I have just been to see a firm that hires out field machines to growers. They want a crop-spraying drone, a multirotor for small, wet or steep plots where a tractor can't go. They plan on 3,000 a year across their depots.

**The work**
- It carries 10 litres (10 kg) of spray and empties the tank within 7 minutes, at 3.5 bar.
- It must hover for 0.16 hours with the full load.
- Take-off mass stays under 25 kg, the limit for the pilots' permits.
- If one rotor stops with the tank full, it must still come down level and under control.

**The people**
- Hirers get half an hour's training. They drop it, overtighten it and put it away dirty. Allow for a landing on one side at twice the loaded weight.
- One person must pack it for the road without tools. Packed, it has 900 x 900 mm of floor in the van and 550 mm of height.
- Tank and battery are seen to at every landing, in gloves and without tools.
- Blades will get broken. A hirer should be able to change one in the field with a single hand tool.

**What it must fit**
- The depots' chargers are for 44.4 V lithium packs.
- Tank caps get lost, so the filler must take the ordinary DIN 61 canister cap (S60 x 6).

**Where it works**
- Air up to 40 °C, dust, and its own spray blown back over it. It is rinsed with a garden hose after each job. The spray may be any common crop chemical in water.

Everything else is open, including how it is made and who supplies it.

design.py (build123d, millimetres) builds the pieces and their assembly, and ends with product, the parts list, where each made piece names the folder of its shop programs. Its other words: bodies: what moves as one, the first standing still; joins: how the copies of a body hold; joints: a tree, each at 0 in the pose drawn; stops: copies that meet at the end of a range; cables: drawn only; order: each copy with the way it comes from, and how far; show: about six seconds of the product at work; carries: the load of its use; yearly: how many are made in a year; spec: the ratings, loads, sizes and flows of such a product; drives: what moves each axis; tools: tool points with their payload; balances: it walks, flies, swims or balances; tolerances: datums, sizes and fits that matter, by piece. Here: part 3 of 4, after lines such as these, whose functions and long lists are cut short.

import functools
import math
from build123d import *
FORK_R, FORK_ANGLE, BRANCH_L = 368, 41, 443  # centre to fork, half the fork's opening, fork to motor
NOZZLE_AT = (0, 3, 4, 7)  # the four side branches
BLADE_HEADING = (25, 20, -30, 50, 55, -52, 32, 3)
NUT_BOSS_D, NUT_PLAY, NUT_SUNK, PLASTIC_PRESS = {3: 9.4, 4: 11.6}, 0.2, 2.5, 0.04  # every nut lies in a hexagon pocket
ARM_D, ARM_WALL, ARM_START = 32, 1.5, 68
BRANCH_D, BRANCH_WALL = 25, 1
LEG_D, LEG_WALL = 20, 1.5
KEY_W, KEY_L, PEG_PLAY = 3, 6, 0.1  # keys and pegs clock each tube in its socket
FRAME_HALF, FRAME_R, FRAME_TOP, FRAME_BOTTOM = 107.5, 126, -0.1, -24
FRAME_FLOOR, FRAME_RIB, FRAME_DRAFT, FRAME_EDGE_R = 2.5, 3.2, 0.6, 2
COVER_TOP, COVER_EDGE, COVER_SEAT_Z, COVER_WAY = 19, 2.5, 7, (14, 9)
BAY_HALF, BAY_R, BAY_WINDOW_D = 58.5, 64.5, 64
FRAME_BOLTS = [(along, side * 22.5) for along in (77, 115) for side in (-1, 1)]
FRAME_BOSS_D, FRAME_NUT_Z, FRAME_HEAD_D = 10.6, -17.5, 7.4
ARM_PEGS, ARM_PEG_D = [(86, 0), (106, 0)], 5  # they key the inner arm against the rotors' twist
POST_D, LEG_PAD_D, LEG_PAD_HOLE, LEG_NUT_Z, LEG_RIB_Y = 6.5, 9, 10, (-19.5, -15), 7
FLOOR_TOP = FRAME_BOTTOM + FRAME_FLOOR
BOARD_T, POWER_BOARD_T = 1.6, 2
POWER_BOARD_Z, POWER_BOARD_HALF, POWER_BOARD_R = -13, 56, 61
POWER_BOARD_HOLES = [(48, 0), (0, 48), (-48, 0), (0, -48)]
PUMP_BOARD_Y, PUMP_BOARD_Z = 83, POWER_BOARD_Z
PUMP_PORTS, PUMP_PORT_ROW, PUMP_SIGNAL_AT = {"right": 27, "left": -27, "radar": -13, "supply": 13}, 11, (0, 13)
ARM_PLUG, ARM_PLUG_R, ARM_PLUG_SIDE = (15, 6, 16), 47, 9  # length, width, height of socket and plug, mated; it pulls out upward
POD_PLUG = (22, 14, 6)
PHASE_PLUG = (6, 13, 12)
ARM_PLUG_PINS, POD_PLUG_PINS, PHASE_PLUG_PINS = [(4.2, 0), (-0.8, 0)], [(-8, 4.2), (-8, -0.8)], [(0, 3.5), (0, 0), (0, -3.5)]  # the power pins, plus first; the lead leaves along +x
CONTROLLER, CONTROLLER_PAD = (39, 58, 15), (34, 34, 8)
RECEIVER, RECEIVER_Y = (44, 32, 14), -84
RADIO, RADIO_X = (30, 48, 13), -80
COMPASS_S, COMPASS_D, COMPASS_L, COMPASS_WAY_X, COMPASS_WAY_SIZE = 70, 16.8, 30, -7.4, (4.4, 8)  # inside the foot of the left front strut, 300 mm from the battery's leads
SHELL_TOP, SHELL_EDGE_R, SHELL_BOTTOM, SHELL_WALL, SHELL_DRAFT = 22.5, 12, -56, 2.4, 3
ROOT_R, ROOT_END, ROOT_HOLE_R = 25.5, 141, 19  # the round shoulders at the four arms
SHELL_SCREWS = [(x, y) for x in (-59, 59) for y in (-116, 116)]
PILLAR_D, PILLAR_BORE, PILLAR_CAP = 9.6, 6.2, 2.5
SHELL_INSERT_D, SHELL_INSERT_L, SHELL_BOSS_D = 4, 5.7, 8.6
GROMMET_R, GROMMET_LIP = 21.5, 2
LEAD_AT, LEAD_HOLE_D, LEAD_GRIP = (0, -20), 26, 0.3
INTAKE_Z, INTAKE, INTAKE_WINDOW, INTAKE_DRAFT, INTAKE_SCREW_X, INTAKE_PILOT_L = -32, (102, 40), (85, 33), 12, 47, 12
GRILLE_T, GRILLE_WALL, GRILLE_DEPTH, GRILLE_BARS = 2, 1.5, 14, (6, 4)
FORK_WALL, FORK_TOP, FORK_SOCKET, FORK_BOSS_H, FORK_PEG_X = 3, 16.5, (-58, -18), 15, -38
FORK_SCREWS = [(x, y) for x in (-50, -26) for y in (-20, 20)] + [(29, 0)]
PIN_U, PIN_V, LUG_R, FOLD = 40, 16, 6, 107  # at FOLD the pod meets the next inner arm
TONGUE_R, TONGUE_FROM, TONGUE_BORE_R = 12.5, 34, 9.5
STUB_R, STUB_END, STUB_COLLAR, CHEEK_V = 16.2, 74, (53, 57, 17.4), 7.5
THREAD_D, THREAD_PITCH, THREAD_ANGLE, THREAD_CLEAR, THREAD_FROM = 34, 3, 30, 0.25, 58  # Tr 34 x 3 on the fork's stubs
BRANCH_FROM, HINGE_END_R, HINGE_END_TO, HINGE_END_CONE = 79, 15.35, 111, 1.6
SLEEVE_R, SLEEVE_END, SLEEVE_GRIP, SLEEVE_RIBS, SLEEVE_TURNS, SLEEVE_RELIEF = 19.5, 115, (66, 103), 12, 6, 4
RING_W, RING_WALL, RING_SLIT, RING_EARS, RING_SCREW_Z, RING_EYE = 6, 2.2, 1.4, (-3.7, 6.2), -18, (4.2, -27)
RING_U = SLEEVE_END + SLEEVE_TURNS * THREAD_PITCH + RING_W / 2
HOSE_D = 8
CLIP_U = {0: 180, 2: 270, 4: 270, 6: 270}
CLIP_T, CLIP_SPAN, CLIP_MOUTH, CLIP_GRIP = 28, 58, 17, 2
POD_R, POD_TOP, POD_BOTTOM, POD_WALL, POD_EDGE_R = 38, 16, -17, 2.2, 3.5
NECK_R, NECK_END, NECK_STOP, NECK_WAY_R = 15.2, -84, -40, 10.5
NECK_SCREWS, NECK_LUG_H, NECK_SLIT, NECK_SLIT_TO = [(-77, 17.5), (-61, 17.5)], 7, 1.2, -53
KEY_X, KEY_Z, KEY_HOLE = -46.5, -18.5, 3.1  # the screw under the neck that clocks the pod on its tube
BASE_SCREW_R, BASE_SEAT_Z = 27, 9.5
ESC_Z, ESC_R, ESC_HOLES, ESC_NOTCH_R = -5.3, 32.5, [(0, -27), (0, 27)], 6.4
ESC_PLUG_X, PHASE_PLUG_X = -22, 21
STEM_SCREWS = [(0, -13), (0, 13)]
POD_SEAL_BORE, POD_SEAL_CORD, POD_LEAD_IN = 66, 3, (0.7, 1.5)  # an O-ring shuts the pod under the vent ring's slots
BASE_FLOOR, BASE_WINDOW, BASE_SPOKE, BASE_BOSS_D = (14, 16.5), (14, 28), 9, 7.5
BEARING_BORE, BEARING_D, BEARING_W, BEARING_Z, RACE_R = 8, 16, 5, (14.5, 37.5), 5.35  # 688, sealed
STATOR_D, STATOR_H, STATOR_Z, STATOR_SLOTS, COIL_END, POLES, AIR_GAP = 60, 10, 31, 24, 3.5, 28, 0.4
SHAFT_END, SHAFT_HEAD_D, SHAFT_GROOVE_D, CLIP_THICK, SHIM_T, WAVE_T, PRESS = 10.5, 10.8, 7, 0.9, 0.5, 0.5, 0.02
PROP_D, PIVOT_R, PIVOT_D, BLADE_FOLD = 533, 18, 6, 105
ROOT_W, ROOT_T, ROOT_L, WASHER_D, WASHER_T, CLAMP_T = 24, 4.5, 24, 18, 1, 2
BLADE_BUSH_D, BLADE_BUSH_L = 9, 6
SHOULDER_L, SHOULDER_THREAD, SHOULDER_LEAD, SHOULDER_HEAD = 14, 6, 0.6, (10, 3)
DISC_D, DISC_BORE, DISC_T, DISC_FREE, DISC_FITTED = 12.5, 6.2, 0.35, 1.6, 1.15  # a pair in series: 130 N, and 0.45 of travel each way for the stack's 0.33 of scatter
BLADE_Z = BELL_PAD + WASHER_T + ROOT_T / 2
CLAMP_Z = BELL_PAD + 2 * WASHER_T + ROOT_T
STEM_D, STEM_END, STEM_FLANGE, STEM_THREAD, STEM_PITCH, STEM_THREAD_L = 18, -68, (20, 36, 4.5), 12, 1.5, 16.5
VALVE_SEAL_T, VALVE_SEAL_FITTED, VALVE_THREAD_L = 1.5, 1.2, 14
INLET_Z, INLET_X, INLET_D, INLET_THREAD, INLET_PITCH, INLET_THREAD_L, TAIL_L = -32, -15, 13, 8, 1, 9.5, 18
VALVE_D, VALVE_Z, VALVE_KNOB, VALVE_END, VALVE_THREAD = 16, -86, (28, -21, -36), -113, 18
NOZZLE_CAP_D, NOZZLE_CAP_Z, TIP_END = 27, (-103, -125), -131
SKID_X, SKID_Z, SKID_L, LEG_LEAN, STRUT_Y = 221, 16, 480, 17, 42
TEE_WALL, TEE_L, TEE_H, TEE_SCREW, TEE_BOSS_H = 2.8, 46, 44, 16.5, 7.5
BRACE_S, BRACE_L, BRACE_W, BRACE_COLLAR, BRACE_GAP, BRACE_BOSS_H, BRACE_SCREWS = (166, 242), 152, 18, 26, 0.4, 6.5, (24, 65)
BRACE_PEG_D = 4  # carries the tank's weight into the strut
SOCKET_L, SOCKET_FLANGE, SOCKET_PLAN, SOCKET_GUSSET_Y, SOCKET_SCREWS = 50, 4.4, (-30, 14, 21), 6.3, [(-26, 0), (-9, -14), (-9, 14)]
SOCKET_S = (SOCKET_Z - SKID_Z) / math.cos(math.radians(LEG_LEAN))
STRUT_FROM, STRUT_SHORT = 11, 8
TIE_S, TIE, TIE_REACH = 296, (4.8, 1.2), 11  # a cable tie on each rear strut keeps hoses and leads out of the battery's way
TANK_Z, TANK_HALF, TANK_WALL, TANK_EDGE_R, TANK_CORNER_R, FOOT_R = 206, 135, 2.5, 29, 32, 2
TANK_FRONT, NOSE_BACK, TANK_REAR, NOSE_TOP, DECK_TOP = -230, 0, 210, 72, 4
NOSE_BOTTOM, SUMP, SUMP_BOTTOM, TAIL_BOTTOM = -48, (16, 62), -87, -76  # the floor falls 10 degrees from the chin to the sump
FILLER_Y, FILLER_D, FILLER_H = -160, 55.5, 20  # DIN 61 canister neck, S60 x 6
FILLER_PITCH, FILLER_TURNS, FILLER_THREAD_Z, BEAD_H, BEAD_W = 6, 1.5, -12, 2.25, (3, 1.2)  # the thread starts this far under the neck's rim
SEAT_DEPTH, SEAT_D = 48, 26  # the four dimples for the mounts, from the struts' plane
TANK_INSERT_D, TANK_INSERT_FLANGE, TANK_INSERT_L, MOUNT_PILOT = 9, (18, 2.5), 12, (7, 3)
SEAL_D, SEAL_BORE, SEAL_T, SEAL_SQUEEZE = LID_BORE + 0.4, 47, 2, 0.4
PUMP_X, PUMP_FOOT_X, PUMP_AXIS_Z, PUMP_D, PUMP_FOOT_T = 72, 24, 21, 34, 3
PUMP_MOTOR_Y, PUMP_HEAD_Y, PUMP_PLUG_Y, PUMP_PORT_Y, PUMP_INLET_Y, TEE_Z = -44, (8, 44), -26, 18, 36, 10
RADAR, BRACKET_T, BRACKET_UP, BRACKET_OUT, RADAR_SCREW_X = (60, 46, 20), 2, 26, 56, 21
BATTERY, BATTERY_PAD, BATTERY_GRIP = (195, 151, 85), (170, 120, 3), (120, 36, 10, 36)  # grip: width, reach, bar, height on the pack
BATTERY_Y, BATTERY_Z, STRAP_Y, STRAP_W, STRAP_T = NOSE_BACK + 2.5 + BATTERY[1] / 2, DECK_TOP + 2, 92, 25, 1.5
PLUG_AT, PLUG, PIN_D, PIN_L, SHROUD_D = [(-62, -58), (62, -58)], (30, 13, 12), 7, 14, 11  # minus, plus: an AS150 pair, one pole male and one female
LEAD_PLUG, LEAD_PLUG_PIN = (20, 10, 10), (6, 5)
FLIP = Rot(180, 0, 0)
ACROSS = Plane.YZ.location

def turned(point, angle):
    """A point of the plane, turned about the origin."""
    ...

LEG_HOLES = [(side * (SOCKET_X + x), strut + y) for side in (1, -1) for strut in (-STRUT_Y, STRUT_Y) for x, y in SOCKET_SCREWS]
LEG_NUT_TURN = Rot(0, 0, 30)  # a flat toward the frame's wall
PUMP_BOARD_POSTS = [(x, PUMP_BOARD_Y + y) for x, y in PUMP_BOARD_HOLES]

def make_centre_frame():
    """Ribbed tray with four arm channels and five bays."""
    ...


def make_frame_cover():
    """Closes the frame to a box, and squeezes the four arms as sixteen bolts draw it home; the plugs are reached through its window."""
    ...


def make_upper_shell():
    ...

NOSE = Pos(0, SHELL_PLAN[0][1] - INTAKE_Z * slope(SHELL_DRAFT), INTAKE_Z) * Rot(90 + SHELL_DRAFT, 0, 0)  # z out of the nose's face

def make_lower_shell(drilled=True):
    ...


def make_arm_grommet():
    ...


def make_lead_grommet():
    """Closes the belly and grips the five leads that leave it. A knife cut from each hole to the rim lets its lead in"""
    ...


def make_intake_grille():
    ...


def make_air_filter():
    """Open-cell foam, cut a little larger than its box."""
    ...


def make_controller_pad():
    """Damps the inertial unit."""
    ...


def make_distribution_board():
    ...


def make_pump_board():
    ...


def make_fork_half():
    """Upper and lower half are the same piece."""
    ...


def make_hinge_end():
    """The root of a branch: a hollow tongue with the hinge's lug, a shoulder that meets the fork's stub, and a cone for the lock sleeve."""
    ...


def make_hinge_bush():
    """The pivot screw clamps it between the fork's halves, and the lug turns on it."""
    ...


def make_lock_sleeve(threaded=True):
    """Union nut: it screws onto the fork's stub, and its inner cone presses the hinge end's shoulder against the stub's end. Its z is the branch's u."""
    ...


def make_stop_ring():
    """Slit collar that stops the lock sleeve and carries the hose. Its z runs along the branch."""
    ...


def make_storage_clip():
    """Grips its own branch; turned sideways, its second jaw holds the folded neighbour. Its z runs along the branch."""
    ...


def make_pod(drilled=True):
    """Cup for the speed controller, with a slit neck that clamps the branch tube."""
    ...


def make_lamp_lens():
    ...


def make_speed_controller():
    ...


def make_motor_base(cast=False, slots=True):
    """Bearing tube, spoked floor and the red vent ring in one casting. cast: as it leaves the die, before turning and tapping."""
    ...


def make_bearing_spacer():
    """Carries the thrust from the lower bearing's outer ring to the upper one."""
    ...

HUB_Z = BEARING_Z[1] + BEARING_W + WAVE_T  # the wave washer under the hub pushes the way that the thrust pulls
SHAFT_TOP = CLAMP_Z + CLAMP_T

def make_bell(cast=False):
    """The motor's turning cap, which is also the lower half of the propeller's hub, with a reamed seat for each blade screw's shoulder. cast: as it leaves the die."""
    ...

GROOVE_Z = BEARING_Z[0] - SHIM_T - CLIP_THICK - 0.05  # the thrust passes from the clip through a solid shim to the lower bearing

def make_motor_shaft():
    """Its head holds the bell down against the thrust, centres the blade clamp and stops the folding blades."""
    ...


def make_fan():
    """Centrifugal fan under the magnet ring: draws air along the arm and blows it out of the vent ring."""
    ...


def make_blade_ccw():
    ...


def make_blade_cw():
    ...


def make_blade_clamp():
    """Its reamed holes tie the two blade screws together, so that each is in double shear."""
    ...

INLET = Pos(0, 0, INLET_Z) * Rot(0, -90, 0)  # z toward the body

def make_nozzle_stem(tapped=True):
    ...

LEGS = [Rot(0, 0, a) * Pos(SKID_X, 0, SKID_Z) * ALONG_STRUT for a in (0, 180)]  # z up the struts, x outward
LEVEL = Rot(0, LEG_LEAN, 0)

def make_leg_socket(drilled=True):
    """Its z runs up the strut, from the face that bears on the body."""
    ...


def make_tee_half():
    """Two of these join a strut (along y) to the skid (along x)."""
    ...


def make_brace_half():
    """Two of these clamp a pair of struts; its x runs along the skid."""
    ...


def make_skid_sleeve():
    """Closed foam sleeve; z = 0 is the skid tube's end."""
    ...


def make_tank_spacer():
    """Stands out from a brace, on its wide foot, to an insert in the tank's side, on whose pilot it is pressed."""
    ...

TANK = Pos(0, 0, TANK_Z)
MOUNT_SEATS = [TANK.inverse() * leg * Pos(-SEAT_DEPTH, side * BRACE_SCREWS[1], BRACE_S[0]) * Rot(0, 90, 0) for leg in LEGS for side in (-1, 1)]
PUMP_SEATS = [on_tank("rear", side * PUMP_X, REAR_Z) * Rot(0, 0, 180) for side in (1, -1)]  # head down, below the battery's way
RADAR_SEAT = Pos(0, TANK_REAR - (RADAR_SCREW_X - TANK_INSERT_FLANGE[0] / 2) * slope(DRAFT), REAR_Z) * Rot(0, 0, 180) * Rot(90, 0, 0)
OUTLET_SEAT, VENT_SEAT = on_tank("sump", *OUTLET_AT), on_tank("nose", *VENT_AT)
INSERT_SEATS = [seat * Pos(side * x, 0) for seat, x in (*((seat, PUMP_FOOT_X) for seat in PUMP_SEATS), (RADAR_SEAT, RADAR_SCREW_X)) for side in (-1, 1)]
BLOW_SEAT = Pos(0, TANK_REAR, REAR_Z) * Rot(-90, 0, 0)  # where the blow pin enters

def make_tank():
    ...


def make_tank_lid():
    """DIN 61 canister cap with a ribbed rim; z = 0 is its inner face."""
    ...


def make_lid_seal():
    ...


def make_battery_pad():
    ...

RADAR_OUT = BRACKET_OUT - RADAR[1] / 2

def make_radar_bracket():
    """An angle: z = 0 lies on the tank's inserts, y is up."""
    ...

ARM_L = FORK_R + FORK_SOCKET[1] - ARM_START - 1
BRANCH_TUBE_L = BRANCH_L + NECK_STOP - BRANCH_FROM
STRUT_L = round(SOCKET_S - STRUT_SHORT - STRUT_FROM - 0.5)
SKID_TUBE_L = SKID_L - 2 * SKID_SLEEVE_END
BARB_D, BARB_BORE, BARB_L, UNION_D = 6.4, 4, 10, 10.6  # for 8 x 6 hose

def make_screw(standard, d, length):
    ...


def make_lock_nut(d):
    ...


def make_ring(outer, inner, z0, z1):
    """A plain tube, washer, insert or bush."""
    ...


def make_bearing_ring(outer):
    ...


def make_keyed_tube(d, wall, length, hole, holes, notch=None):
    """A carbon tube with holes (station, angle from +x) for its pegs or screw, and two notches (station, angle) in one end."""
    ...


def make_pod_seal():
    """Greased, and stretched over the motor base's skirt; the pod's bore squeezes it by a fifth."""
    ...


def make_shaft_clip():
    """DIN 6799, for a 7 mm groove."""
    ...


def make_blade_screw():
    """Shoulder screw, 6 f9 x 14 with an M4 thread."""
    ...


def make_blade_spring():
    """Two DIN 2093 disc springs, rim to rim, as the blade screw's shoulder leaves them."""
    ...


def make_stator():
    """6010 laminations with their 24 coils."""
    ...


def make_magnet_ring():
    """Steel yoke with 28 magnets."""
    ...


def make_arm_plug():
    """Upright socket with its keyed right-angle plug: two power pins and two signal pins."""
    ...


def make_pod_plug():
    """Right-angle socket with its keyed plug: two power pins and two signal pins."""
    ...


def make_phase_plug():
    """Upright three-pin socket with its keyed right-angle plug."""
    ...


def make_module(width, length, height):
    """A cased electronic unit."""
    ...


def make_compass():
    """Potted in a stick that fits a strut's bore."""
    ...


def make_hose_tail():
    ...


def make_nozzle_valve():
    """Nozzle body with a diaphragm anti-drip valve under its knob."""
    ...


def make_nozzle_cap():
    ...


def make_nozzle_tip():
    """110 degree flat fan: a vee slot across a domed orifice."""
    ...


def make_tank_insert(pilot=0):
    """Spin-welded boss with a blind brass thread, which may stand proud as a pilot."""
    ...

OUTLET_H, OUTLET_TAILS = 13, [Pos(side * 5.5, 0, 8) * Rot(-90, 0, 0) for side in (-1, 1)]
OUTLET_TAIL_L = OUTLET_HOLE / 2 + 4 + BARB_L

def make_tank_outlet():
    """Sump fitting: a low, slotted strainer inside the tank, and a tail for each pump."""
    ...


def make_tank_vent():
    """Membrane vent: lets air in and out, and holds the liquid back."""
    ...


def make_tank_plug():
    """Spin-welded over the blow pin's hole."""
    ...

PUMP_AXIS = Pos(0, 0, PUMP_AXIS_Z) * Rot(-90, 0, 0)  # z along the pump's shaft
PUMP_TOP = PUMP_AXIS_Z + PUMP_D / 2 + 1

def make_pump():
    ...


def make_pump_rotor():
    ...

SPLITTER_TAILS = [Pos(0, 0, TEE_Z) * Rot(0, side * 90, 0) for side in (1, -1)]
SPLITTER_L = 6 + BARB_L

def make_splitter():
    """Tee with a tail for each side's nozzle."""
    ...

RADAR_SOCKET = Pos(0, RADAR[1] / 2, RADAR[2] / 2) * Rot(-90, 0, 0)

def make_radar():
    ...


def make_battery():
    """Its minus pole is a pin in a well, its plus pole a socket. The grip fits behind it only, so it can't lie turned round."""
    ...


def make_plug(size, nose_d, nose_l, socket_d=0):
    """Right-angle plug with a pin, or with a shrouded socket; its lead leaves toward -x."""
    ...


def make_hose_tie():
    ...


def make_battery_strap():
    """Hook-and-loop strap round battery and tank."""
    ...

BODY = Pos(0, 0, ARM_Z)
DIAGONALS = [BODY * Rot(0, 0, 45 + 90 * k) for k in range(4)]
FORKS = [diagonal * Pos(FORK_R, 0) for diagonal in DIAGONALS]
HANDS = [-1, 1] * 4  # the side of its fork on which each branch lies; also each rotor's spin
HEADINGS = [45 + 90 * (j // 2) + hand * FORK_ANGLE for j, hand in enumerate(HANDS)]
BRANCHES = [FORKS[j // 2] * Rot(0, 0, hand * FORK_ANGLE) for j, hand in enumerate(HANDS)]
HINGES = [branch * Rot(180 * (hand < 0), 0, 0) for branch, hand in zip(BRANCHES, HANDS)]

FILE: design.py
PIVOTS = [branch * Pos(PIN_U, hand * PIN_V) for branch, hand in zip(BRANCHES, HANDS)]
RINGS = [branch * Pos(RING_U, 0) * ACROSS for branch in BRANCHES]
MOTORS = [branch * Pos(BRANCH_L, 0) for branch in BRANCHES]
ROTORS = [motor * Rot(0, 0, blade - heading) for motor, blade, heading in zip(MOTORS, BLADE_HEADING, HEADINGS)]
BLADES = [rotor * Rot(0, 0, a) * Pos(PIVOT_R, 0, BLADE_Z) for rotor in ROTORS for a in (0, 180)]
NOZZLES = [MOTORS[j] for j in NOZZLE_AT]
ARM_PLUGS = [DIAGONALS[j // 2] * Pos(ARM_PLUG_R, hand * ARM_PLUG_SIDE, POWER_BOARD_Z + POWER_BOARD_T) for j, hand in enumerate(HANDS)]
ESC_TOP = ESC_Z + BOARD_T
CONTROLLER_Z = POWER_BOARD_Z + POWER_BOARD_T + CONTROLLER_PAD[2]
STRUTS = [leg * Pos(0, side * STRUT_Y) for leg in LEGS for side in (-1, 1)]
SOCKETS = [strut * Pos(0, 0, SOCKET_S) for strut in STRUTS]
TIES = [STRUTS[k] * Pos(0, 0, TIE_S) for k in (1, 2)]
COMPASS = STRUTS[3] * Pos(0, 0, COMPASS_S)
BRACES = [leg * Pos(0, 0, s) * ACROSS for leg in LEGS for s in BRACE_S]
SKIDS = [leg * Rot(-90, 0, 0) for leg in LEGS]
BRACE_BOLTS = [brace * Pos(side * x, 0) for k, brace in enumerate(BRACES) for x in BRACE_SCREWS[: 1 + k % 2] for side in (-1, 1)]
TEE_BOLTS = [strut * ACROSS * Pos(side * TEE_SCREW, TEE_SCREW) for strut in STRUTS for side in (-1, 1)]
PROUD = Pos(0, 0, TANK_INSERT_FLANGE[1])
PUMPS = [TANK * seat * PROUD for seat in PUMP_SEATS]
SPLITTERS = [pump * Pos(0, PUMP_PORT_Y, PUMP_TOP) for pump in PUMPS]
PUMP_PLUGS = [pump * Pos(0, PUMP_PLUG_Y, PUMP_TOP + 2) * Rot(0, 0, a) for pump, a in zip(PUMPS, (180, 0))]
BRACKET = TANK * RADAR_SEAT * PROUD
RADAR_FACE = BRACKET * Pos(0, -BRACKET_UP, RADAR_OUT) * Rot(90, 0, 0)
RADAR_PLUG = RADAR_FACE * RADAR_SOCKET * Rot(0, 0, -90)
OUTLET = TANK * OUTLET_SEAT
FILLER_TOP = TANK * Pos(0, FILLER_Y, NOSE_TOP + FILLER_H)
PACK = TANK * Pos(0, BATTERY_Y, BATTERY_Z)
PLUGS = [PACK * Pos(x, y, BATTERY[2]) * Rot(0, 0, 180 * (x < 0)) for x, y in PLUG_AT]
TURN_OVER = Rot(0, 180, 0)


def each(shape, *levels):
    """A copy of the shape at every combination of the places, outermost first."""
    places = [Location()]
    for level in levels:
        places = [a * (b if isinstance(b, Location) else Pos(*b)) for a in places for b in (level if isinstance(level, list) else [level])]
    return [place * shape for place in places]


def up(z):
    return Pos(0, 0, z)


def down(z):
    return Pos(0, 0, z) * FLIP


if __name__ == "__main__":
    nut3, nut4, lead_plug = make_lock_nut(3), make_lock_nut(4), make_plug(LEAD_PLUG, *LEAD_PLUG_PIN)
    fork_seat, tee_seat, brace_seat = (top - NUT_SUNK for top in (FORK_BOSS_H, TEE_BOSS_H, BRACE_BOSS_H))
    arm_holes = [*((x - ARM_START - 1, 90) for x, _ in ARM_PEGS), *((FORK_R + FORK_PEG_X - ARM_START - 1, side) for side in (90, -90))]
    plastic_screw, fine_screw = make_screw("TAPPING", 2.9, 9.5), make_screw("TAPPING", 2.2, 9.5)
    base_screws = [Rot(0, 0, 45 + 90 * k) * Pos(BASE_SCREW_R, 0) for k in range(4)]
    assembly = Compound(children=[
        BODY * make_centre_frame(),  # Centre frame-1
        *each(nut4, BODY, LEG_HOLES, LEG_NUT_TURN, up(LEG_NUT_Z[0])),  # Leg nut
        BODY * make_frame_cover(),  # Frame cover-1
        *each(make_screw("ISO4762", 4, 30), DIAGONALS, FRAME_BOLTS, up(COVER_SEAT_Z)),  # Frame bolt
        *each(nut4, DIAGONALS, FRAME_BOLTS, down(FRAME_NUT_Z)),  # Frame nut
        BODY * up(POWER_BOARD_Z) * make_distribution_board(),  # Distribution board-1
        BODY * Pos(0, PUMP_BOARD_Y, PUMP_BOARD_Z) * make_pump_board(),  # Pump board-1
        *each(plastic_screw, BODY, [(*at, POWER_BOARD_Z + POWER_BOARD_T) for at in POWER_BOARD_HOLES] + [(*at, PUMP_BOARD_Z + BOARD_T) for at in PUMP_BOARD_POSTS]),  # Board screw
        *each(make_arm_plug(), ARM_PLUGS),  # Arm plug
        BODY * up(POWER_BOARD_Z + POWER_BOARD_T) * make_controller_pad(),  # Controller pad-1
        BODY * up(CONTROLLER_Z) * make_module(*CONTROLLER),  # Flight controller-1
        BODY * Pos(0, RECEIVER_Y, FLOOR_TOP) * make_module(*RECEIVER),  # Satellite receiver-1
        BODY * Pos(RADIO_X, 0, FLOOR_TOP) * make_module(*RADIO),  # Radio-1
        BODY * make_upper_shell(),  # Upper shell-1
        BODY * make_lower_shell(),  # Lower shell-1
        *each(make_ring(SHELL_INSERT_D, 3, -SHELL_INSERT_L, 0), BODY, SHELL_SCREWS, FLIP),  # Shell insert
        *each(make_screw("ISO4762", 3, 8), BODY, SHELL_SCREWS, down(-PILLAR_CAP)),  # Shell screw
        *each(make_arm_grommet(), DIAGONALS, Pos(ROOT_END - 0.6, 0) * ACROSS),  # Arm grommet
        BODY * Pos(*LEAD_AT, SHELL_BOTTOM) * TURN_OVER * make_lead_grommet(),  # Lead grommet-1
        BODY * NOSE * make_intake_grille(),  # Intake grille-1
        BODY * NOSE * FLIP * make_air_filter(),  # Air filter-1
        *each(fine_screw, BODY * NOSE, [(side * INTAKE_SCREW_X, 0, GRILLE_T) for side in (-1, 1)]),  # Grille screw

        *each(make_keyed_tube(ARM_D, ARM_WALL, ARM_L, ARM_PEG_D + PEG_PLAY, arm_holes), DIAGONALS, Pos(ARM_START + 1, 0) * ACROSS),  # Inner arm
        *each(make_fork_half(), FORKS, [Location(), FLIP]),  # Fork half
        *each(make_screw("ISO4762", 3, 30), FORKS, FORK_SCREWS, up(fork_seat)),  # Fork screw
        *each(nut3, FORKS, FORK_SCREWS, down(-fork_seat)),  # Fork nut
        *each(make_hinge_bush(), PIVOTS),  # Hinge bush
        *each(make_screw("ISO4762", 4, 40), PIVOTS, up(FORK_TOP)),  # Hinge screw
        *each(nut4, PIVOTS, down(-FORK_TOP)),  # Hinge nut
        *each(make_hinge_end(), HINGES),  # Hinge end
        *each(make_lock_sleeve(), HINGES, ACROSS),  # Lock sleeve
        *each(make_keyed_tube(BRANCH_D, BRANCH_WALL, BRANCH_TUBE_L, KEY_HOLE, [(BRANCH_L + KEY_X - BRANCH_FROM, -90)], (0, 90)), BRANCHES, Pos(BRANCH_FROM, 0) * ACROSS),  # Branch tube
        *each(make_stop_ring(), RINGS),  # Stop ring
        *each(fine_screw, RINGS, Pos(RING_EARS[0], RING_SCREW_Z) * Rot(0, -90, 0)),  # Ring screw
        *each(make_storage_clip(), [BRANCHES[j] * Pos(u, 0) for j, u in CLIP_U.items()], ACROSS),  # Storage clip
        *each(make_pod(), MOTORS),  # Pod
        *each(make_screw("ISO7380", 3, 20), MOTORS, NECK_SCREWS, up(NECK_LUG_H)),  # Neck screw
        *each(nut3, MOTORS, NECK_SCREWS, down(-NECK_LUG_H)),  # Neck nut
        *each(plastic_screw, MOTORS, Pos(KEY_X, 0) * down(KEY_Z)),  # Key screw
        *each(make_lamp_lens(), MOTORS),  # Lamp lens
        *each(make_speed_controller(), MOTORS, up(ESC_Z)),  # Speed controller
        *each(plastic_screw, MOTORS, ESC_HOLES, up(ESC_TOP)),  # Controller screw
        *each(make_pod_plug(), MOTORS, Pos(ESC_PLUG_X, 0, ESC_TOP) * Rot(0, 0, 180)),  # Pod plug
        *each(make_phase_plug(), MOTORS, Pos(PHASE_PLUG_X, 0, ESC_TOP)),  # Phase plug
        *each(make_motor_base(), MOTORS),  # Motor base
        *each(make_pod_seal(), MOTORS, up(BASE_FLOOR[0] - POD_SEAL_CORD / 2)),  # Pod seal
        *each(make_screw("ISO4762", 3, 8), MOTORS, base_screws, down(BASE_SEAT_Z - PILLAR_CAP)),  # Motor screw
        *each(make_stator(), MOTORS),  # Stator
        *each(make_bearing_ring(outer=True), MOTORS, [up(z) for z in BEARING_Z]),  # Bearing outer ring
        *each(make_bearing_ring(outer=False), ROTORS, [up(z) for z in BEARING_Z]),  # Bearing inner ring
        *each(make_bearing_spacer(), MOTORS, up(BEARING_Z[0] + BEARING_W)),  # Bearing spacer
        *each(make_motor_shaft(), ROTORS),  # Motor shaft
        *each(make_ring(10.6, BEARING_BORE + 0.1, -WAVE_T, 0), ROTORS, up(HUB_Z)),  # Wave washer
        *each(make_ring(10, BEARING_BORE + 0.05, -SHIM_T, 0), ROTORS, up(BEARING_Z[0])),  # Bearing shim
        *each(make_shaft_clip(), ROTORS, up(GROOVE_Z)),  # Shaft clip
        *each(make_bell(), ROTORS),  # Bell
        *each(make_magnet_ring(), ROTORS),  # Magnet ring
        *each(make_fan(), ROTORS),  # Fan
        *each(make_blade_cw(), [blade for k, blade in enumerate(BLADES) if HANDS[k // 2] < 0]),  # Blade CW
        *each(make_blade_ccw(), [blade for k, blade in enumerate(BLADES) if HANDS[k // 2] > 0]),  # Blade CCW
        *each(make_ring(BLADE_BUSH_D, PIVOT_D + 0.03, -BLADE_BUSH_L / 2, BLADE_BUSH_L / 2), BLADES),  # Blade bush
        *each(make_ring(WASHER_D, BLADE_BUSH_D - PLASTIC_PRESS, 0, WASHER_T), BLADES, [down(-ROOT_T / 2), up(ROOT_T / 2)]),  # Blade washer
        *each(make_blade_clamp(), ROTORS, up(CLAMP_Z)),  # Blade clamp
        *each(make_blade_spring(), BLADES, up(SHAFT_TOP - BLADE_Z)),  # Blade spring
        *each(make_blade_screw(), BLADES, up(SHAFT_TOP + DISC_FITTED - BLADE_Z)),  # Blade screw
        *each(make_nozzle_stem(), NOZZLES),  # Nozzle stem
        *each(make_screw("TAPPING", 2.9, 13), NOZZLES, STEM_SCREWS, down(POD_BOTTOM - STEM_FLANGE[2])),  # Stem screw
        *each(make_hose_tail(), NOZZLES, INLET * up(-INLET_X)),  # Hose tail
        *each(make_ring(STEM_D - 1, STEM_THREAD, -VALVE_SEAL_T, 0), NOZZLES, up(STEM_END)),  # Valve seal
        *each(make_nozzle_valve(), NOZZLES),  # Nozzle valve
        *each(make_nozzle_tip(), NOZZLES),  # Nozzle tip
        *each(make_nozzle_cap(), NOZZLES),  # Nozzle cap
        *each(make_leg_socket(), SOCKETS),  # Leg socket
        *each(make_screw("ISO4762", 4, 20), SOCKETS, LEVEL, SOCKET_SCREWS, down(-SOCKET_FLANGE)),  # Socket screw
        *each(make_keyed_tube(LEG_D, LEG_WALL, STRUT_L, BRACE_PEG_D + PEG_PLAY, [(s - STRUT_FROM, side) for s in BRACE_S for side in (0, 180)], (STRUT_L, 0)), STRUTS, up(STRUT_FROM)),  # Strut
        COMPASS * make_compass(),  # Compass-1
        *each(make_hose_tie(), TIES),  # Hose tie
        *each(make_ring(LEG_D, LEG_D - 2 * LEG_WALL, -SKID_TUBE_L / 2, SKID_TUBE_L / 2), SKIDS),  # Skid
        *each(make_skid_sleeve(), SKIDS, [up(SKID_TUBE_L / 2), down(-SKID_TUBE_L / 2)]),  # Skid sleeve
        *each(make_tee_half(), STRUTS, ACROSS, [Location(), TURN_OVER]),  # Tee half
        *each(make_screw("ISO4762", 3, 16), TEE_BOLTS, up(tee_seat)),  # Tee screw
        *each(nut3, TEE_BOLTS, down(-tee_seat)),  # Tee nut
        *each(make_brace_half(), BRACES, [Location(), TURN_OVER]),  # Brace half
        *each(make_screw("ISO4762", 4, 16), BRACE_BOLTS, up(brace_seat)),  # Brace screw
        *each(nut4, BRACE_BOLTS, down(-brace_seat)),  # Brace nut
        TANK * make_tank(),  # Tank-1
        *each(make_tank_insert(), TANK, INSERT_SEATS),  # Tank insert
        *each(make_tank_insert(MOUNT_PILOT[1]), TANK, MOUNT_SEATS),  # Mount insert
        *each(make_tank_spacer(), TANK, MOUNT_SEATS, down(SEAT_DEPTH - BRACE_BOSS_H)),  # Tank spacer
        *each(make_screw("ISO4762", 4, 60), TANK, MOUNT_SEATS, up(SEAT_DEPTH + brace_seat)),  # Tank screw
        FILLER_TOP * up(-SEAL_SQUEEZE) * make_lid_seal(),  # Lid seal-1
        FILLER_TOP * up(SEAL_T - SEAL_SQUEEZE) * make_tank_lid(),  # Tank lid-1
        OUTLET * make_tank_outlet(),  # Tank outlet-1
        TANK * VENT_SEAT * make_tank_vent(),  # Tank vent-1
        TANK * BLOW_SEAT * make_tank_plug(),  # Tank plug-1
        *each(make_pump(), PUMPS),  # Pump
        *each(make_pump_rotor(), PUMPS),  # Pump rotor
        *each(make_splitter(), SPLITTERS),  # Splitter
        *each(lead_plug, PUMP_PLUGS),  # Pump plug
        *each(make_screw("ISO7380", 4, 12), PUMPS, [(side * PUMP_FOOT_X, 0, PUMP_FOOT_T) for side in (-1, 1)]),  # Pump screw
        BRACKET * make_radar_bracket(),  # Radar bracket-1
        *each(make_screw("ISO7380", 4, 12), BRACKET, [(side * RADAR_SCREW_X, 0, BRACKET_T) for side in (-1, 1)]),  # Bracket screw
        RADAR_FACE * make_radar(),  # Radar-1
        RADAR_PLUG * lead_plug,  # Radar plug-1
        *each(make_screw("ISO7380", 3, 8), RADAR_FACE, [(side * RADAR_SCREW_X, 0) for side in (-1, 1)], down(-BRACKET_T)),  # Radar screw
        PACK * up(-BATTERY_PAD[2]) * make_battery_pad(),  # Battery pad-1
        PACK * make_battery(),  # Battery-1
        PLUGS[0] * make_plug(PLUG, SHROUD_D, PIN_L, PIN_D),  # Battery socket-1
        PLUGS[1] * make_plug(PLUG, PIN_D, PIN_L),  # Battery plug-1
        TANK * make_battery_strap(),  # Battery strap-1
    ])


# ================================================================ The product

NYLON, WHITE, BLACK, STEEL, CARBON = "PA6-GF30", "#f1f1ee plastic", "#1d1d1f plastic", "stainless steel", "#232326 plastic"
FORE, AFT, ABOVE, BELOW = [0, -1, 0], [0, 1, 0], [0, 0, 1], [0, 0, -1]
X, Y, Z = (1, 0, 0), (0, 1, 0), (0, 0, 1)
EIGHT, FOUR = range(8), range(4)
PUMP_NAMES = ("front pump", "rear pump")


def spot(place, *point):
    return [round(v, 3) for v in (place * Pos(*point or (0, 0, 0))).position]


def way(place, direction, sign=1):
    return [round(sign * v, 5) + 0.0 for v in ((place * Pos(*direction)).position - place.position).normalized()]


def one(name, k=0):
    return f"{name}-{k + 1}"


def some(name, k, count):
    """The kth run of count copies."""
    return [one(name, k * count + i) for i in range(count)]


def blade(k):
    """Blade k of the sixteen."""
    return one("Blade CCW" if HANDS[k // 2] > 0 else "Blade CW", k // 4 * 2 + k % 2)


def blade_joint(k):
    return f"blade {k // 2 + 1}{'ab'[k % 2]}"


def made(material, finish, **more):
    return {"material": material, "finish": finish, **more}


def bought(name, finish=STEEL, **more):
    return {"bought": name, "finish": finish, **more}


def thread(male, d, pitch, start, end):
    return {"male": male, "d": d, "pitch": pitch, "from": list(start), "to": list(end)}


def on_z(z):
    return (0, 0, z)


def carbon(d, wall, length, work="cut and drilled"):
    return bought(f"roll-wrapped carbon fibre tube {d} x {d - 2 * wall:g}, {length} long, {work}", CARBON, material="carbon fibre", grams=round(math.pi * (d - wall) * wall * length * 0.00155))


MOTOR_KIT, PUMP_UNIT = "frameless outrunner motor 6010, 130 rpm/V, 50 V 770 W", "diaphragm pump motor unit 12 V 20 W, 0.86 L/min at 3.5 bar, with built-in relief valve back to its inlet at 5 bar"
LEAD_CONNECTOR = {"finish": BLACK, "material": "PA6", "grams": 4}
PIECES = {
    "Centre frame": made(NYLON, BLACK), "Frame cover": made(NYLON, BLACK),
    "Upper shell": made("PC-ABS", WHITE), "Lower shell": made("PC-ABS", WHITE), "Intake grille": made("ASA", BLACK),
    "Arm grommet": made("rubber EPDM", "black rubber"), "Lead grommet": made("rubber EPDM", "black rubber"), "Air filter": made("foam", "#303030 foam"), "Controller pad": made("foam", "#303030 foam"),
    "Distribution board": made("FR4", "green"), "Pump board": made("FR4", "green"), "Speed controller": made("FR4", "green"),
    "Fork half": made(NYLON, BLACK), "Hinge bush": made("brass C360", "brass"),
    "Hinge end": made(NYLON, BLACK), "Lock sleeve": made(NYLON, BLACK),
    "Stop ring": made("PA6", BLACK), "Storage clip": made("foam", "#262626 foam"),
    "Pod": made(NYLON, BLACK), "Lamp lens": made("PC", "#e9e9e9 plastic"),
    "Motor base": made("aluminium A380", "#c4161c paint"), "Bearing spacer": made("aluminium 6061-T6", "aluminium"),
    "Bell": made("aluminium A380", "#19191b paint"), "Motor shaft": made("stainless steel 420", STEEL), "Fan": made(NYLON, BLACK),
    "Blade CW": made(NYLON, "#2c2d31 plastic"), "Blade CCW": made(NYLON, "#2c2d31 plastic"), "Blade clamp": made("aluminium 6061-T6", "#19191b paint"),
    "Nozzle stem": made("PP-GF30", BLACK, threads=[thread(False, STEM_THREAD, STEM_PITCH, on_z(STEM_END), on_z(STEM_END + STEM_THREAD_L)), thread(False, INLET_THREAD, INLET_PITCH, (INLET_X, 0, INLET_Z), (INLET_X + INLET_THREAD_L, 0, INLET_Z))]),
    "Leg socket": made(NYLON, BLACK), "Tee half": made(NYLON, BLACK), "Brace half": made(NYLON, BLACK), "Skid sleeve": made("foam", "#262626 foam"), "Tank spacer": made(NYLON, BLACK),
    "Tank": made("HDPE", "#eef1ec plastic"), "Tank lid": bought("canister cap DIN 61, S60 x 6", "#e8851a plastic", material="PP", grams=16),
    "Lid seal": made("rubber FKM", "black rubber"), "Battery pad": made("foam", "#303030 foam"), "Radar bracket": made("aluminium 5052-H32", "#19191b paint"),
    "Inner arm": carbon(ARM_D, ARM_WALL, ARM_L), "Branch tube": carbon(BRANCH_D, BRANCH_WALL, BRANCH_TUBE_L, "cut, drilled and notched"), "Strut": carbon(LEG_D, LEG_WALL, STRUT_L, "cut, drilled and notched"), "Skid": carbon(LEG_D, LEG_WALL, SKID_TUBE_L, "cut"),
    "Stator": bought(MOTOR_KIT, "copper", material="electrical steel", grams=128), "Magnet ring": bought(MOTOR_KIT, "blackened steel", material="steel", grams=72),
    "Bearing outer ring": bought("BEARING 688"), "Bearing inner ring": bought("BEARING 688"), "Shaft clip": bought("DIN6799 7"),
    "Pod seal": bought(f"ORING {POD_SEAL_BORE}x{POD_SEAL_CORD}", "black rubber", material="rubber EPDM"),
    "Wave washer": bought("wave washer for 688 bearings, 8.1 x 10.6, 0.9 free", material="stainless spring steel 301", grams=0.1),
    "Bearing shim": bought(f"shim ring for miniature bearings, {BEARING_BORE} x 10 x {SHIM_T}", material="stainless spring steel 301", grams=0.1),
    "Blade bush": bought(f"sintered bronze bush ISO 2795, {PIVOT_D} x {BLADE_BUSH_D} x {BLADE_BUSH_L}", "bronze", material="sintered bronze", grams=1.4),
    "Blade washer": bought(f"PTFE washer {BLADE_BUSH_D} x {WASHER_D} x {WASHER_T}", WHITE, material="PTFE", grams=0.4),
    "Blade spring": bought(f"pair of disc springs DIN 2093 C {DISC_D} x {DISC_BORE} x {DISC_T}, {DISC_FREE} free", material="stainless spring steel 301", grams=0.5),
    "Blade screw": bought(f"shoulder screw {PIVOT_D} x {SHOULDER_L}, M4, stainless A2-70, with locking patch", material="stainless steel 304", grams=5, threads=[thread(True, 4, 0.7, on_z(-SHOULDER_L), on_z(-SHOULDER_L - SHOULDER_THREAD))]),
    "Arm plug": bought("XT30 (2+2) upright socket and right-angle plug, 30 A", "#e8b012 plastic", material="PA6", grams=4), "Pod plug": bought("XT30 (2+2) right-angle socket and plug, 30 A", "#e8b012 plastic", material="PA6", grams=4),
    "Phase plug": bought("MR30 three-pin socket and plug, 30 A", "#e8b012 plastic", material="PA6", grams=3),
    "Pump plug": bought("M8 sealed two-pin plug, keyed, right angle, 6 A", **LEAD_CONNECTOR), "Radar plug": bought("M8 sealed four-pin plug, keyed, right angle", **LEAD_CONNECTOR),
    "Compass": bought("three-axis compass, potted, 5 V 0.1 W", BLACK, grams=8), "Hose tie": bought(f"cable tie {TIE[0]} mm", BLACK, material="PA6", grams=1),
    "Flight controller": bought("flight controller with inertial unit and barometer, 5 V 3 W", "#3a3d42 paint", grams=48),
    "Satellite receiver": bought("satellite receiver, 5 V 0.5 W", BLACK, grams=32), "Radio": bought("2.4 GHz radio link 100 mW, 5 V 2 W", BLACK, grams=36),
    "Radar": bought("24 GHz height radar, sealed, 12 V 2 W", BLACK, grams=95, threads=[thread(False, 3, 0.5, (side * RADAR_SCREW_X, 0, 0), (side * RADAR_SCREW_X, 0, 8)) for side in (-1, 1)]),
    "Hose tail": bought("hose tail M8x1 for 8 x 6 hose, with union nut and sealing ring", BLACK, material="PP", grams=2, threads=[thread(True, INLET_THREAD, INLET_PITCH, on_z(0), on_z(-INLET_THREAD))]),
    "Nozzle valve": bought("nozzle body M12x1.5 with diaphragm anti-drip valve and bleed, 0.7 bar", BLACK, material="PP", grams=22,
                           threads=[thread(True, STEM_THREAD, STEM_PITCH, on_z(STEM_END - VALVE_SEAL_FITTED), on_z(STEM_END + VALVE_THREAD_L)), thread(True, VALVE_THREAD, 1.5, on_z(NOZZLE_CAP_Z[0] + 2), on_z(VALVE_END))]),
    "Valve seal": bought(f"flat sealing ring {STEM_THREAD} x {STEM_D - 1} x {VALVE_SEAL_T}, FKM", "black rubber", material="rubber FKM", grams=0.3),
    "Nozzle cap": bought("nozzle cap M18x1.5 with gasket and screen", "#d5281e plastic", material="acetal (POM)", grams=7, threads=[thread(False, VALVE_THREAD, 1.5, on_z(NOZZLE_CAP_Z[0]), on_z(VALVE_END - 1))]),
    "Nozzle tip": bought("flat-fan tip 110-01, 0.43 L/min at 3.5 bar", "#e2571e plastic", material="acetal (POM)", grams=2),
    "Tank insert": bought("spin-weld tank boss with blind M4 brass thread", BLACK, material="HDPE", grams=4, threads=[thread(False, 4, 0.7, on_z(TANK_INSERT_FLANGE[1]), on_z(2 - TANK_INSERT_L))]),
    "Mount insert": bought("spin-weld tank boss with pilot and blind M4 brass thread", BLACK, material="HDPE", grams=5, threads=[thread(False, 4, 0.7, on_z(TANK_INSERT_FLANGE[1] + MOUNT_PILOT[1]), on_z(2 - TANK_INSERT_L))]),
    "Tank outlet": bought("weld-in sump outlet with strainer and two 6 mm tails with union nuts", BLACK, material="HDPE", grams=10),
    "Tank vent": bought("weld-on membrane vent, 20 mm, 2 L/min", WHITE, material="HDPE", grams=1), "Tank plug": bought("spin-weld blanking plug, 18 mm", "#eef1ec plastic", material="HDPE", grams=2),
    "Pump": bought(PUMP_UNIT, BLACK, grams=165, threads=[thread(False, INLET_THREAD, INLET_PITCH, (0, PUMP_PORT_Y, PUMP_TOP), (0, PUMP_PORT_Y, PUMP_TOP - INLET_THREAD - 2))]), "Pump rotor": bought(PUMP_UNIT, grams=55),
    "Splitter": bought("hose tee M8x1 for 8 x 6 hose, with union nuts and sealing ring", BLACK, material="PP", grams=4, threads=[thread(True, INLET_THREAD, INLET_PITCH, on_z(0), on_z(-INLET_THREAD))]),
    "Battery": bought("lithium polymer battery pack 12S 44.4 V 17 Ah in a hard case, with grip, protection board and thermistor", "#2a2b2e plastic", grams=5200),
    "Battery plug": bought("AS150 anti-spark plug, male, right angle, 150 A", "#c4161c plastic", material="PA6", grams=14), "Battery socket": bought("AS150 socket, female, right angle, 150 A", BLACK, material="PA6", grams=14),
    "Battery strap": bought("hook-and-loop strap 25 mm", "black fabric", material="fabric", grams=18),
    # screws that go into an insert or a tapped hole have a locking patch; the others have lock nuts or form their thread in plastic
    "Frame bolt": bought("ISO4762 M4x30"), "Frame nut": bought("ISO10511 M4"), "Leg nut": bought("ISO10511 M4"), "Board screw": bought("TAPPING 2.9x9.5"), "Shell insert": bought("INSERT M3x5.7", "brass"), "Shell screw": bought("ISO4762 M3x8"), "Grille screw": bought("TAPPING 2.2x9.5"),
    "Fork screw": bought("ISO4762 M3x30"), "Fork nut": bought("ISO10511 M3"), "Hinge screw": bought("ISO4762 M4x40"), "Hinge nut": bought("ISO10511 M4"), "Ring screw": bought("TAPPING 2.2x9.5"),
    "Neck screw": bought("ISO7380 M3x20"), "Neck nut": bought("ISO10511 M3"), "Key screw": bought("TAPPING 2.9x9.5"), "Controller screw": bought("TAPPING 2.9x9.5"), "Motor screw": bought("ISO4762 M3x8"), "Stem screw": bought("TAPPING 2.9x13"),
    "Socket screw": bought("ISO4762 M4x20"), "Tee screw": bought("ISO4762 M3x16"), "Tee nut": bought("ISO10511 M3"), "Brace screw": bought("ISO4762 M4x16"), "Brace nut": bought("ISO10511 M4"),
    "Tank screw": bought("ISO4762 M4x60"), "Pump screw": bought("ISO7380 M4x12"), "Bracket screw": bought("ISO7380 M4x12"), "Radar screw": bought("ISO7380 M3x8"),
}

# ---- What moves as one
NOZZLE_PARTS = {"Nozzle stem": 1, "Stem screw": 2, "Hose tail": 1, "Valve seal": 1, "Nozzle valve": 1, "Nozzle tip": 1, "Nozzle cap": 1}
BRANCH_PARTS = {"Hinge end": 1, "Branch tube": 1, "Stop ring": 1, "Ring screw": 1, "Pod": 1, "Neck screw": 2, "Neck nut": 2, "Key screw": 1, "Lamp lens": 1, "Speed controller": 1, "Controller screw": 2, "Pod plug": 1, "Phase plug": 1,
                "Motor base": 1, "Pod seal": 1, "Motor screw": 4, "Stator": 1, "Bearing outer ring": 2, "Bearing spacer": 1}
ROTOR_PARTS = {"Bell": 1, "Motor shaft": 1, "Magnet ring": 1, "Fan": 1, "Bearing inner ring": 2, "Wave washer": 1, "Bearing shim": 1, "Shaft clip": 1, "Blade clamp": 1, "Blade spring": 2, "Blade screw": 2}


def kit(parts, k):
    return [copy for name, count in parts.items() for copy in some(name, k, count)]


def storage_clip(j):
    return [one("Storage clip", list(CLIP_U).index(j))] if j in CLIP_U else []


BODIES = {"frame": ["Centre frame-1"]}
for j in EIGHT:
    BODIES[f"branch {j + 1}"] = kit(BRANCH_PARTS, j) + storage_clip(j) + (kit(NOZZLE_PARTS, NOZZLE_AT.index(j)) if j in NOZZLE_AT else [])
    BODIES[f"sleeve {j + 1}"] = [one("Lock sleeve", j)]
    BODIES[f"rotor {j + 1}"] = kit(ROTOR_PARTS, j)
BODIES |= {blade_joint(k): [blade(k), one("Blade bush", k), *some("Blade washer", k, 2)] for k in range(16)} | {name: [one("Pump rotor", k)] for k, name in enumerate(PUMP_NAMES)} | {"lid": ["Tank lid-1", "Lid seal-1"]}

JOINS = [
    *([insert, "Upper shell-1", "press"] for insert in some("Shell insert", 0, 4)),  # knurled, and melted in with a hot tip
    *([nut, "Centre frame-1", "press"] for nut in some("Leg nut", 0, len(LEG_HOLES))),
    *([ring, one("Blade bush", k), "press"] for k in range(16) for ring in (blade(k), *some("Blade washer", k, 2))),
    *([one("Inner arm", k), half, "glue"] for k in FOUR for half in some("Fork half", k, 2)),
    *([one("Arm grommet", k), one("Inner arm", k), "press"] for k in FOUR),
    ["Controller pad-1", "Distribution board-1", "glue"], ["Flight controller-1", "Controller pad-1", "glue"], ["Satellite receiver-1", "Centre frame-1", "glue"], ["Radio-1", "Centre frame-1", "glue"],  # double-sided tape
    ["Air filter-1", "Intake grille-1", "press"], ["Lead grommet-1", "Lower shell-1", "snap"],
    *([one(a, j), one(b, j), how] for j in EIGHT for a, b, how in (
        ("Branch tube", "Hinge end", "glue"), ("Stop ring", "Branch tube", "clamp"), ("Pod", "Branch tube", "clamp"), ("Lamp lens", "Pod", "glue"), ("Pod seal", "Motor base", "press"),
        ("Stator", "Motor base", "glue"), ("Motor shaft", "Bell", "press"), ("Magnet ring", "Bell", "glue"), ("Fan", "Magnet ring", "glue"), ("Shaft clip", "Motor shaft", "snap"))),
    *([one(plug, j), board, "solder"] for j in EIGHT for plug, board in (("Arm plug", "Distribution board-1"), ("Pod plug", one("Speed controller", j)), ("Phase plug", one("Speed controller", j)))),
    *([ring, one("Motor base", j), "press"] for j in EIGHT for ring in some("Bearing outer ring", j, 2)),  # against the tube's lip, with retaining compound for when the base is hot
    *([*storage_clip(j), one("Branch tube", j), "press"] for j in CLIP_U),  # a hand can turn and slide it on its tube
    *([one("Strut", k), one("Leg socket", k), "glue"] for k in FOUR), ["Compass-1", "Strut-4", "glue"], ["Hose tie-1", "Strut-2", "tie"], ["Hose tie-2", "Strut-3", "tie"],
    *([tube, half, "glue"] for k in FOUR for half in some("Tee half", k, 2) for tube in (one("Strut", k), one("Skid", k // 2))),
    *([one("Skid sleeve", k), one("Skid", k // 2), "press"] for k in FOUR),
    *([fitting, "Tank-1", "weld"] for fitting in (*some("Tank insert", 0, len(INSERT_SEATS)), *some("Mount insert", 0, 4), "Tank outlet-1", "Tank vent-1", "Tank plug-1")),  # spin welds
    *([one("Tank spacer", k), one("Mount insert", k), "press"] for k in FOUR),
    ["Lid seal-1", "Tank lid-1", "press"], ["Battery pad-1", "Tank-1", "rests"],
    ["Battery strap-1", "Battery-1", "tie"], ["Battery strap-1", "Tank-1", "tie"],  # drawn tight, and closed on itself by its hooks and loops
    *([plug, unit, "press"] for plug, unit in (("Battery plug-1", "Battery-1"), ("Battery socket-1", "Battery-1"), ("Pump plug-1", "Pump-1"), ("Pump plug-2", "Pump-2"), ("Radar plug-1", "Radar-1"))),  # held by sprung contacts, and pulled by hand
]

# ---- Joints. A branch folds once its sleeve is screwed back, its own blades are laid along it, and its neighbour's propeller points along that branch.
UNLOCKED = 360 * SLEEVE_TURNS
STOWED = {1: 101, -1: 87.3}  # the fold of left and right branches at which neighbours lie side by side, one clip's span apart


def rotor_to(j, angle):
    """The turn that sets rotor j at an angle to its branch."""
    return (HEADINGS[j] + angle - BLADE_HEADING[j]) % 360


def stowed(j, turns=0):
    return {f"sleeve {j + 1}": UNLOCKED, f"rotor {j + 1}": rotor_to(j, 90) + 360 * turns * HANDS[j], blade_joint(2 * j): 90, blade_joint(2 * j + 1): -90}


JOINTS, STOPS = [], []
for j in EIGHT:
    n, neighbour = j + 1, (j + HANDS[j]) % 8
    JOINTS += [
        {"name": f"fold {n}", "type": "hinge", "on": "frame", "moves": f"branch {n}", "at": spot(PIVOTS[j]), "axis": [0, 0, HANDS[j]], "range": [0, FOLD], "after": stowed(j) | {f"rotor {neighbour + 1}": rotor_to(neighbour, 0)}},
        {"name": f"sleeve {n}", "type": "screw", "on": f"branch {n}", "moves": f"sleeve {n}", "at": spot(BRANCHES[j], THREAD_FROM, 0, 0), "axis": way(BRANCHES[j], X), "pitch": THREAD_PITCH, "range": [0, UNLOCKED]},
        {"name": f"rotor {n}", "type": "hinge", "on": f"branch {n}", "moves": f"rotor {n}", "at": spot(MOTORS[j], 0, 0, STATOR_Z), "axis": ABOVE}]
    STOPS += [{"joint": f"fold {n}", "at": 0, "between": [one("Hinge end", j), one("Fork half", j)]}, {"joint": f"fold {n}", "at": FOLD, "between": [one("Pod", j), one("Inner arm", neighbour // 2)]}]
    STOPS += [{"joint": f"sleeve {n}", "at": at, "between": [one("Lock sleeve", j), one(other, j)]} for at, other in ((0, "Hinge end"), (UNLOCKED, "Stop ring"))]
for k in range(16):
    JOINTS += [{"name": blade_joint(k), "type": "hinge", "on": f"rotor {k // 2 + 1}", "moves": blade_joint(k), "at": spot(BLADES[k]), "axis": ABOVE, "range": [-BLADE_FOLD, BLADE_FOLD], "holds_by": [one("Blade clamp", k // 2), one("Blade washer", 2 * k + 1)]}]
    STOPS += [{"joint": blade_joint(k), "at": at, "between": [blade(k), one("Motor shaft", k // 2)]} for at in (-BLADE_FOLD, BLADE_FOLD)]
JOINTS += [{"name": name, "type": "hinge", "on": "frame", "moves": name, "at": spot(pump * PUMP_AXIS), "axis": way(pump, Y)} for name, pump in zip(PUMP_NAMES, PUMPS)]
JOINTS += [{"name": "lid", "type": "screw", "on": "frame", "moves": "lid", "at": spot(FILLER_TOP), "axis": ABOVE, "pitch": FILLER_PITCH, "range": [0, 360 * FILLER_TURNS], "comes_out": True, "holds_by": ["Lid seal-1", "Tank-1"]}]

# Direct drive: 130 rpm/V is 0.073 N m/A, so 11 A gives the rated 0.8 N m and 18 A the peak of 1.3 N m; at 5,200 rpm the back EMF is 40 V.
DRIVES = [{"joint": f"rotor {j + 1}", "by": [one("Stator", j), one("Magnet ring", j)], "rated": 0.8, "peak": 1.3, "speed": 31200, "brake": False} for j in EIGHT]
DRIVES += [{"joint": name, "by": [one("Pump", k), one("Pump rotor", k)], "rated": 0.04, "peak": 0.1, "speed": 21000, "brake": False} for k, name in enumerate(PUMP_NAMES)]


# ---- Leads and hoses
def via(place, point, direction, body="frame"):
    return [body, spot(place, *point), way(place, direction)]


def cable(d, finish, *points):
    return {"d": d, "finish": finish, "through": list(points)}


def waves(place, start, count, y, body="frame"):
    """Slack that lies in a tube, and is drawn out when the branch folds."""
    return [via(place, (start + k * WAVE_L / 2, y, WAVE_H * (-1) ** (k + 1)), X, body) for k in range(2 * count)]


def backward(points):
    return [[body, at, [0.0 - v for v in direction]] for body, at, direction in reversed(points)]

def on_side(side, *points):
    """Points of the right side, or their mirror image."""
    return [[body, [side * at[0], *at[1:]], [side * direction[0] + 0.0, *direction[1:]]] for body, at, direction in points]


def arm_lead(j):
    hand, branch, diagonal = HANDS[j], f"branch {j + 1}", DIAGONALS[j // 2]
    return cable(6, "black rubber", via(ARM_PLUGS[j], (ARM_PLUG[0] / 2, 0, ARM_PLUG[2] - 4), X), via(diagonal, (ARM_START + 16, hand * 5, 0), X), via(diagonal, (FRAME_R, hand * 5, 0), X), *waves(diagonal, FRAME_R + WAVE_L / 2, 2, hand * 4),
                 via(diagonal, (FORK_R + FORK_SOCKET[0] + 10, hand * 4, 0), X), via(FORKS[j // 2], (FORK_SOCKET[1] + 6, hand * 4, 0), X),
                 via(HINGES[j], (TONGUE_FROM - 12, 0, 0), X), via(HINGES[j], (STUB_END, 0, 0), X, branch), *waves(BRANCHES[j], HINGE_END_TO + 10, 3, 0, branch),
                 via(MOTORS[j], (NECK_END, 0, 0), X, branch), via(MOTORS[j], (ESC_PLUG_X - POD_PLUG[0] / 2, 0, ESC_TOP + POD_PLUG[2] / 2), X, branch))


def phase_lead(j, k):
    """It crosses the pod to the far window, so that the motor can be held 40 mm above the rim while its plug goes in."""
    branch, y, coil = f"branch {j + 1}", PHASE_PLUG_PINS[k][1], turned((-PHASE_PLUG_X - 1, 0), (k - 1) * 360 / STATOR_SLOTS)
    return cable(2, "black rubber", via(MOTORS[j], (PHASE_PLUG_X - PHASE_PLUG[0] / 2, y, ESC_TOP + PHASE_PLUG[2] - 2), (-1, 0, 0), branch), via(MOTORS[j], (0, y, 2.5), (-1, 0, 0), branch),
                 via(MOTORS[j], (-PHASE_PLUG_X + 1, y, BASE_FLOOR[0]), (-0.4, 0, 1), branch), via(MOTORS[j], (*coil, STATOR_Z - COIL_END), Z, branch))


def spray_hose(j, *start):
    """From a pump's splitter under the fork, through the stop ring's eye, to the nozzle."""
    branch, under = f"branch {j + 1}", RING_EYE[1]
    if j in CLIP_U:
        middle = [via(BRANCHES[j], (CLIP_U[j] + u, 0, -CLIP_SPAN / 2), X, branch) for u in (-CLIP_T / 2, CLIP_T / 2)]
    else:
        middle = [via(BRANCHES[j], (BRANCH_L / 2 + 20, 0, under - SAG[j]), X, branch)]
    return cable(HOSE_D, "white plastic", *start, via(FORKS[j // 2], (FORK_SOCKET[0], 0, under - 4), X), via(RINGS[j], (*RING_EYE, -20), Z, branch), via(RINGS[j], (*RING_EYE, RING_W), Z, branch),
                 *middle, via(MOTORS[j], (INLET_X - TAIL_L, 0, INLET_Z), X, branch))


def tail_end(pump, k):
    return via(SPLITTERS[pump] * SPLITTER_TAILS[k], (0, 0, SPLITTER_L), Z)


def lead_end(plug, size):
    return via(plug, (size[1] / 2 - size[0], 0, size[2] / 2), (-1, 0, 0))


def beside_tank(side, place):
    """From the tank's tail along its shoulder, outside the battery's way, and up through a place in the tie."""
    across, along = IN_TIE[place]
    x = TANK_HALF + 11 + across
    return on_side(side, via(TANK, (x, TANK_REAR + 5, along), (0, -1, 0.2)), via(TANK, (x, 115, 22 + along), (0, -1, 0.35)), *(via(TIES[0], (across, along, z), Z) for z in (-TIE[0], TIE[0])))


def feed_hose(side, place, tail, *behind):
    """The start of a spray hose: round the tank's tail, through the tie, and forward or aft to its arm."""
    ahead = [via(TANK, (112, 8, 122), FORE), via(TANK, (110, -STRUT_Y, 114), FORE), via(TANK, (135, -125, 138), (0.6, -1, 0.5))]
    astern = [via(TANK, (116, 76, 124), (0.2, 1, 0.3)), via(TANK, (145, 135, 140), (0.7, 1, 0.45))]
    return [tail, *on_side(side, *behind), *beside_tank(side, place), *on_side(side, *(ahead if place == "front hose" else astern))]


def suction_hose(k, side):
    """From the sump under the tail, and in a loop into the pump's face."""
    inlet = spot(TANK.inverse() * PUMPS[0], 0, PUMP_INLET_Y, PUMP_TOP + BARB_L)
    x, y, z = inlet
    return cable(HOSE_D, "white plastic", via(OUTLET * OUTLET_TAILS[k], (0, 0, OUTLET_TAIL_L), Z),
                 *on_side(side, via(TANK, (SUCTION_X[k], 150, SUMP_BOTTOM - 2), (0.7, 1, 0.05)), via(TANK, (x + 2 * LOOP_R, y - 15, z - 6), (0, 1, 0.1)), via(TANK, (x + 2 * LOOP_R, y + 4, z - 4), (0, 1, 0.1)),
                          via(TANK, (x + LOOP_R, y + 4 + LOOP_R, z - 1), (-1, 0, 0)), via(TANK, (x, y + 4, z), FORE), via(TANK, inlet, FORE)))


def out_of_body(lead, side=1):
    return [via(BODY, (LEAD_AT[0] + side * lead[0], LEAD_AT[1] + lead[1], SHELL_BOTTOM + z), BELOW) for z in (SHELL_WALL + GROMMET_LIP, -GROMMET_LIP)]


def under_pump_board(x, direction=BELOW):
    return via(BODY, (x, PUMP_BOARD_Y + PUMP_PORT_ROW, PUMP_BOARD_Z), direction)


def tank_lead(name, lead, side, place, *tail):
    """From its plug under the pump board, out of the belly, across above the battery's way, and down through the tie."""
    x, aside = side * lead[0], 0 if lead[0] else 6
    return cable(lead[2], "black rubber", under_pump_board(PUMP_PORTS[name]), via(BODY, (0.7 * PUMP_PORTS[name], 62, BELLY_Z), FORE), via(BODY, (x, 4, BELLY_Z + 2), FORE), *out_of_body(lead, side),
                 *on_side(side, via(TANK, (40, aside - 4, 122), (1, 0.4, 0)), via(TANK, (96, STRUT_Y + 2 * IN_TIE[place][1] - 6, 118), (1, 0.4, -0.4))), *backward([*tail, *beside_tank(side, place)]))


def to_controller(start, over, end, direction):
    """Out of a side bay, through the notch in the cover."""
    level = CONTROLLER_Z + CONTROLLER[2] / 2
    return cable(3, "black rubber", *start, via(BODY, (*over, level), direction), via(BODY, (*end, level), direction))


SAG, BELLY_Z, WAVE_L, WAVE_H, LOOP_R, SUCTION_X, WAY_R = {3: 42, 7: 10}, SHELL_BOTTOM + 15, 80, 8, 25, (58, 22), BAY_HALF + FRAME_RIB / 2
IN_TIE = {"front hose": (-13.8, -4.2), "rear hose": (-13.8, 4.2), "pump lead": (-19.2, -1.7), "radar lead": (-19.2, 1.7)}
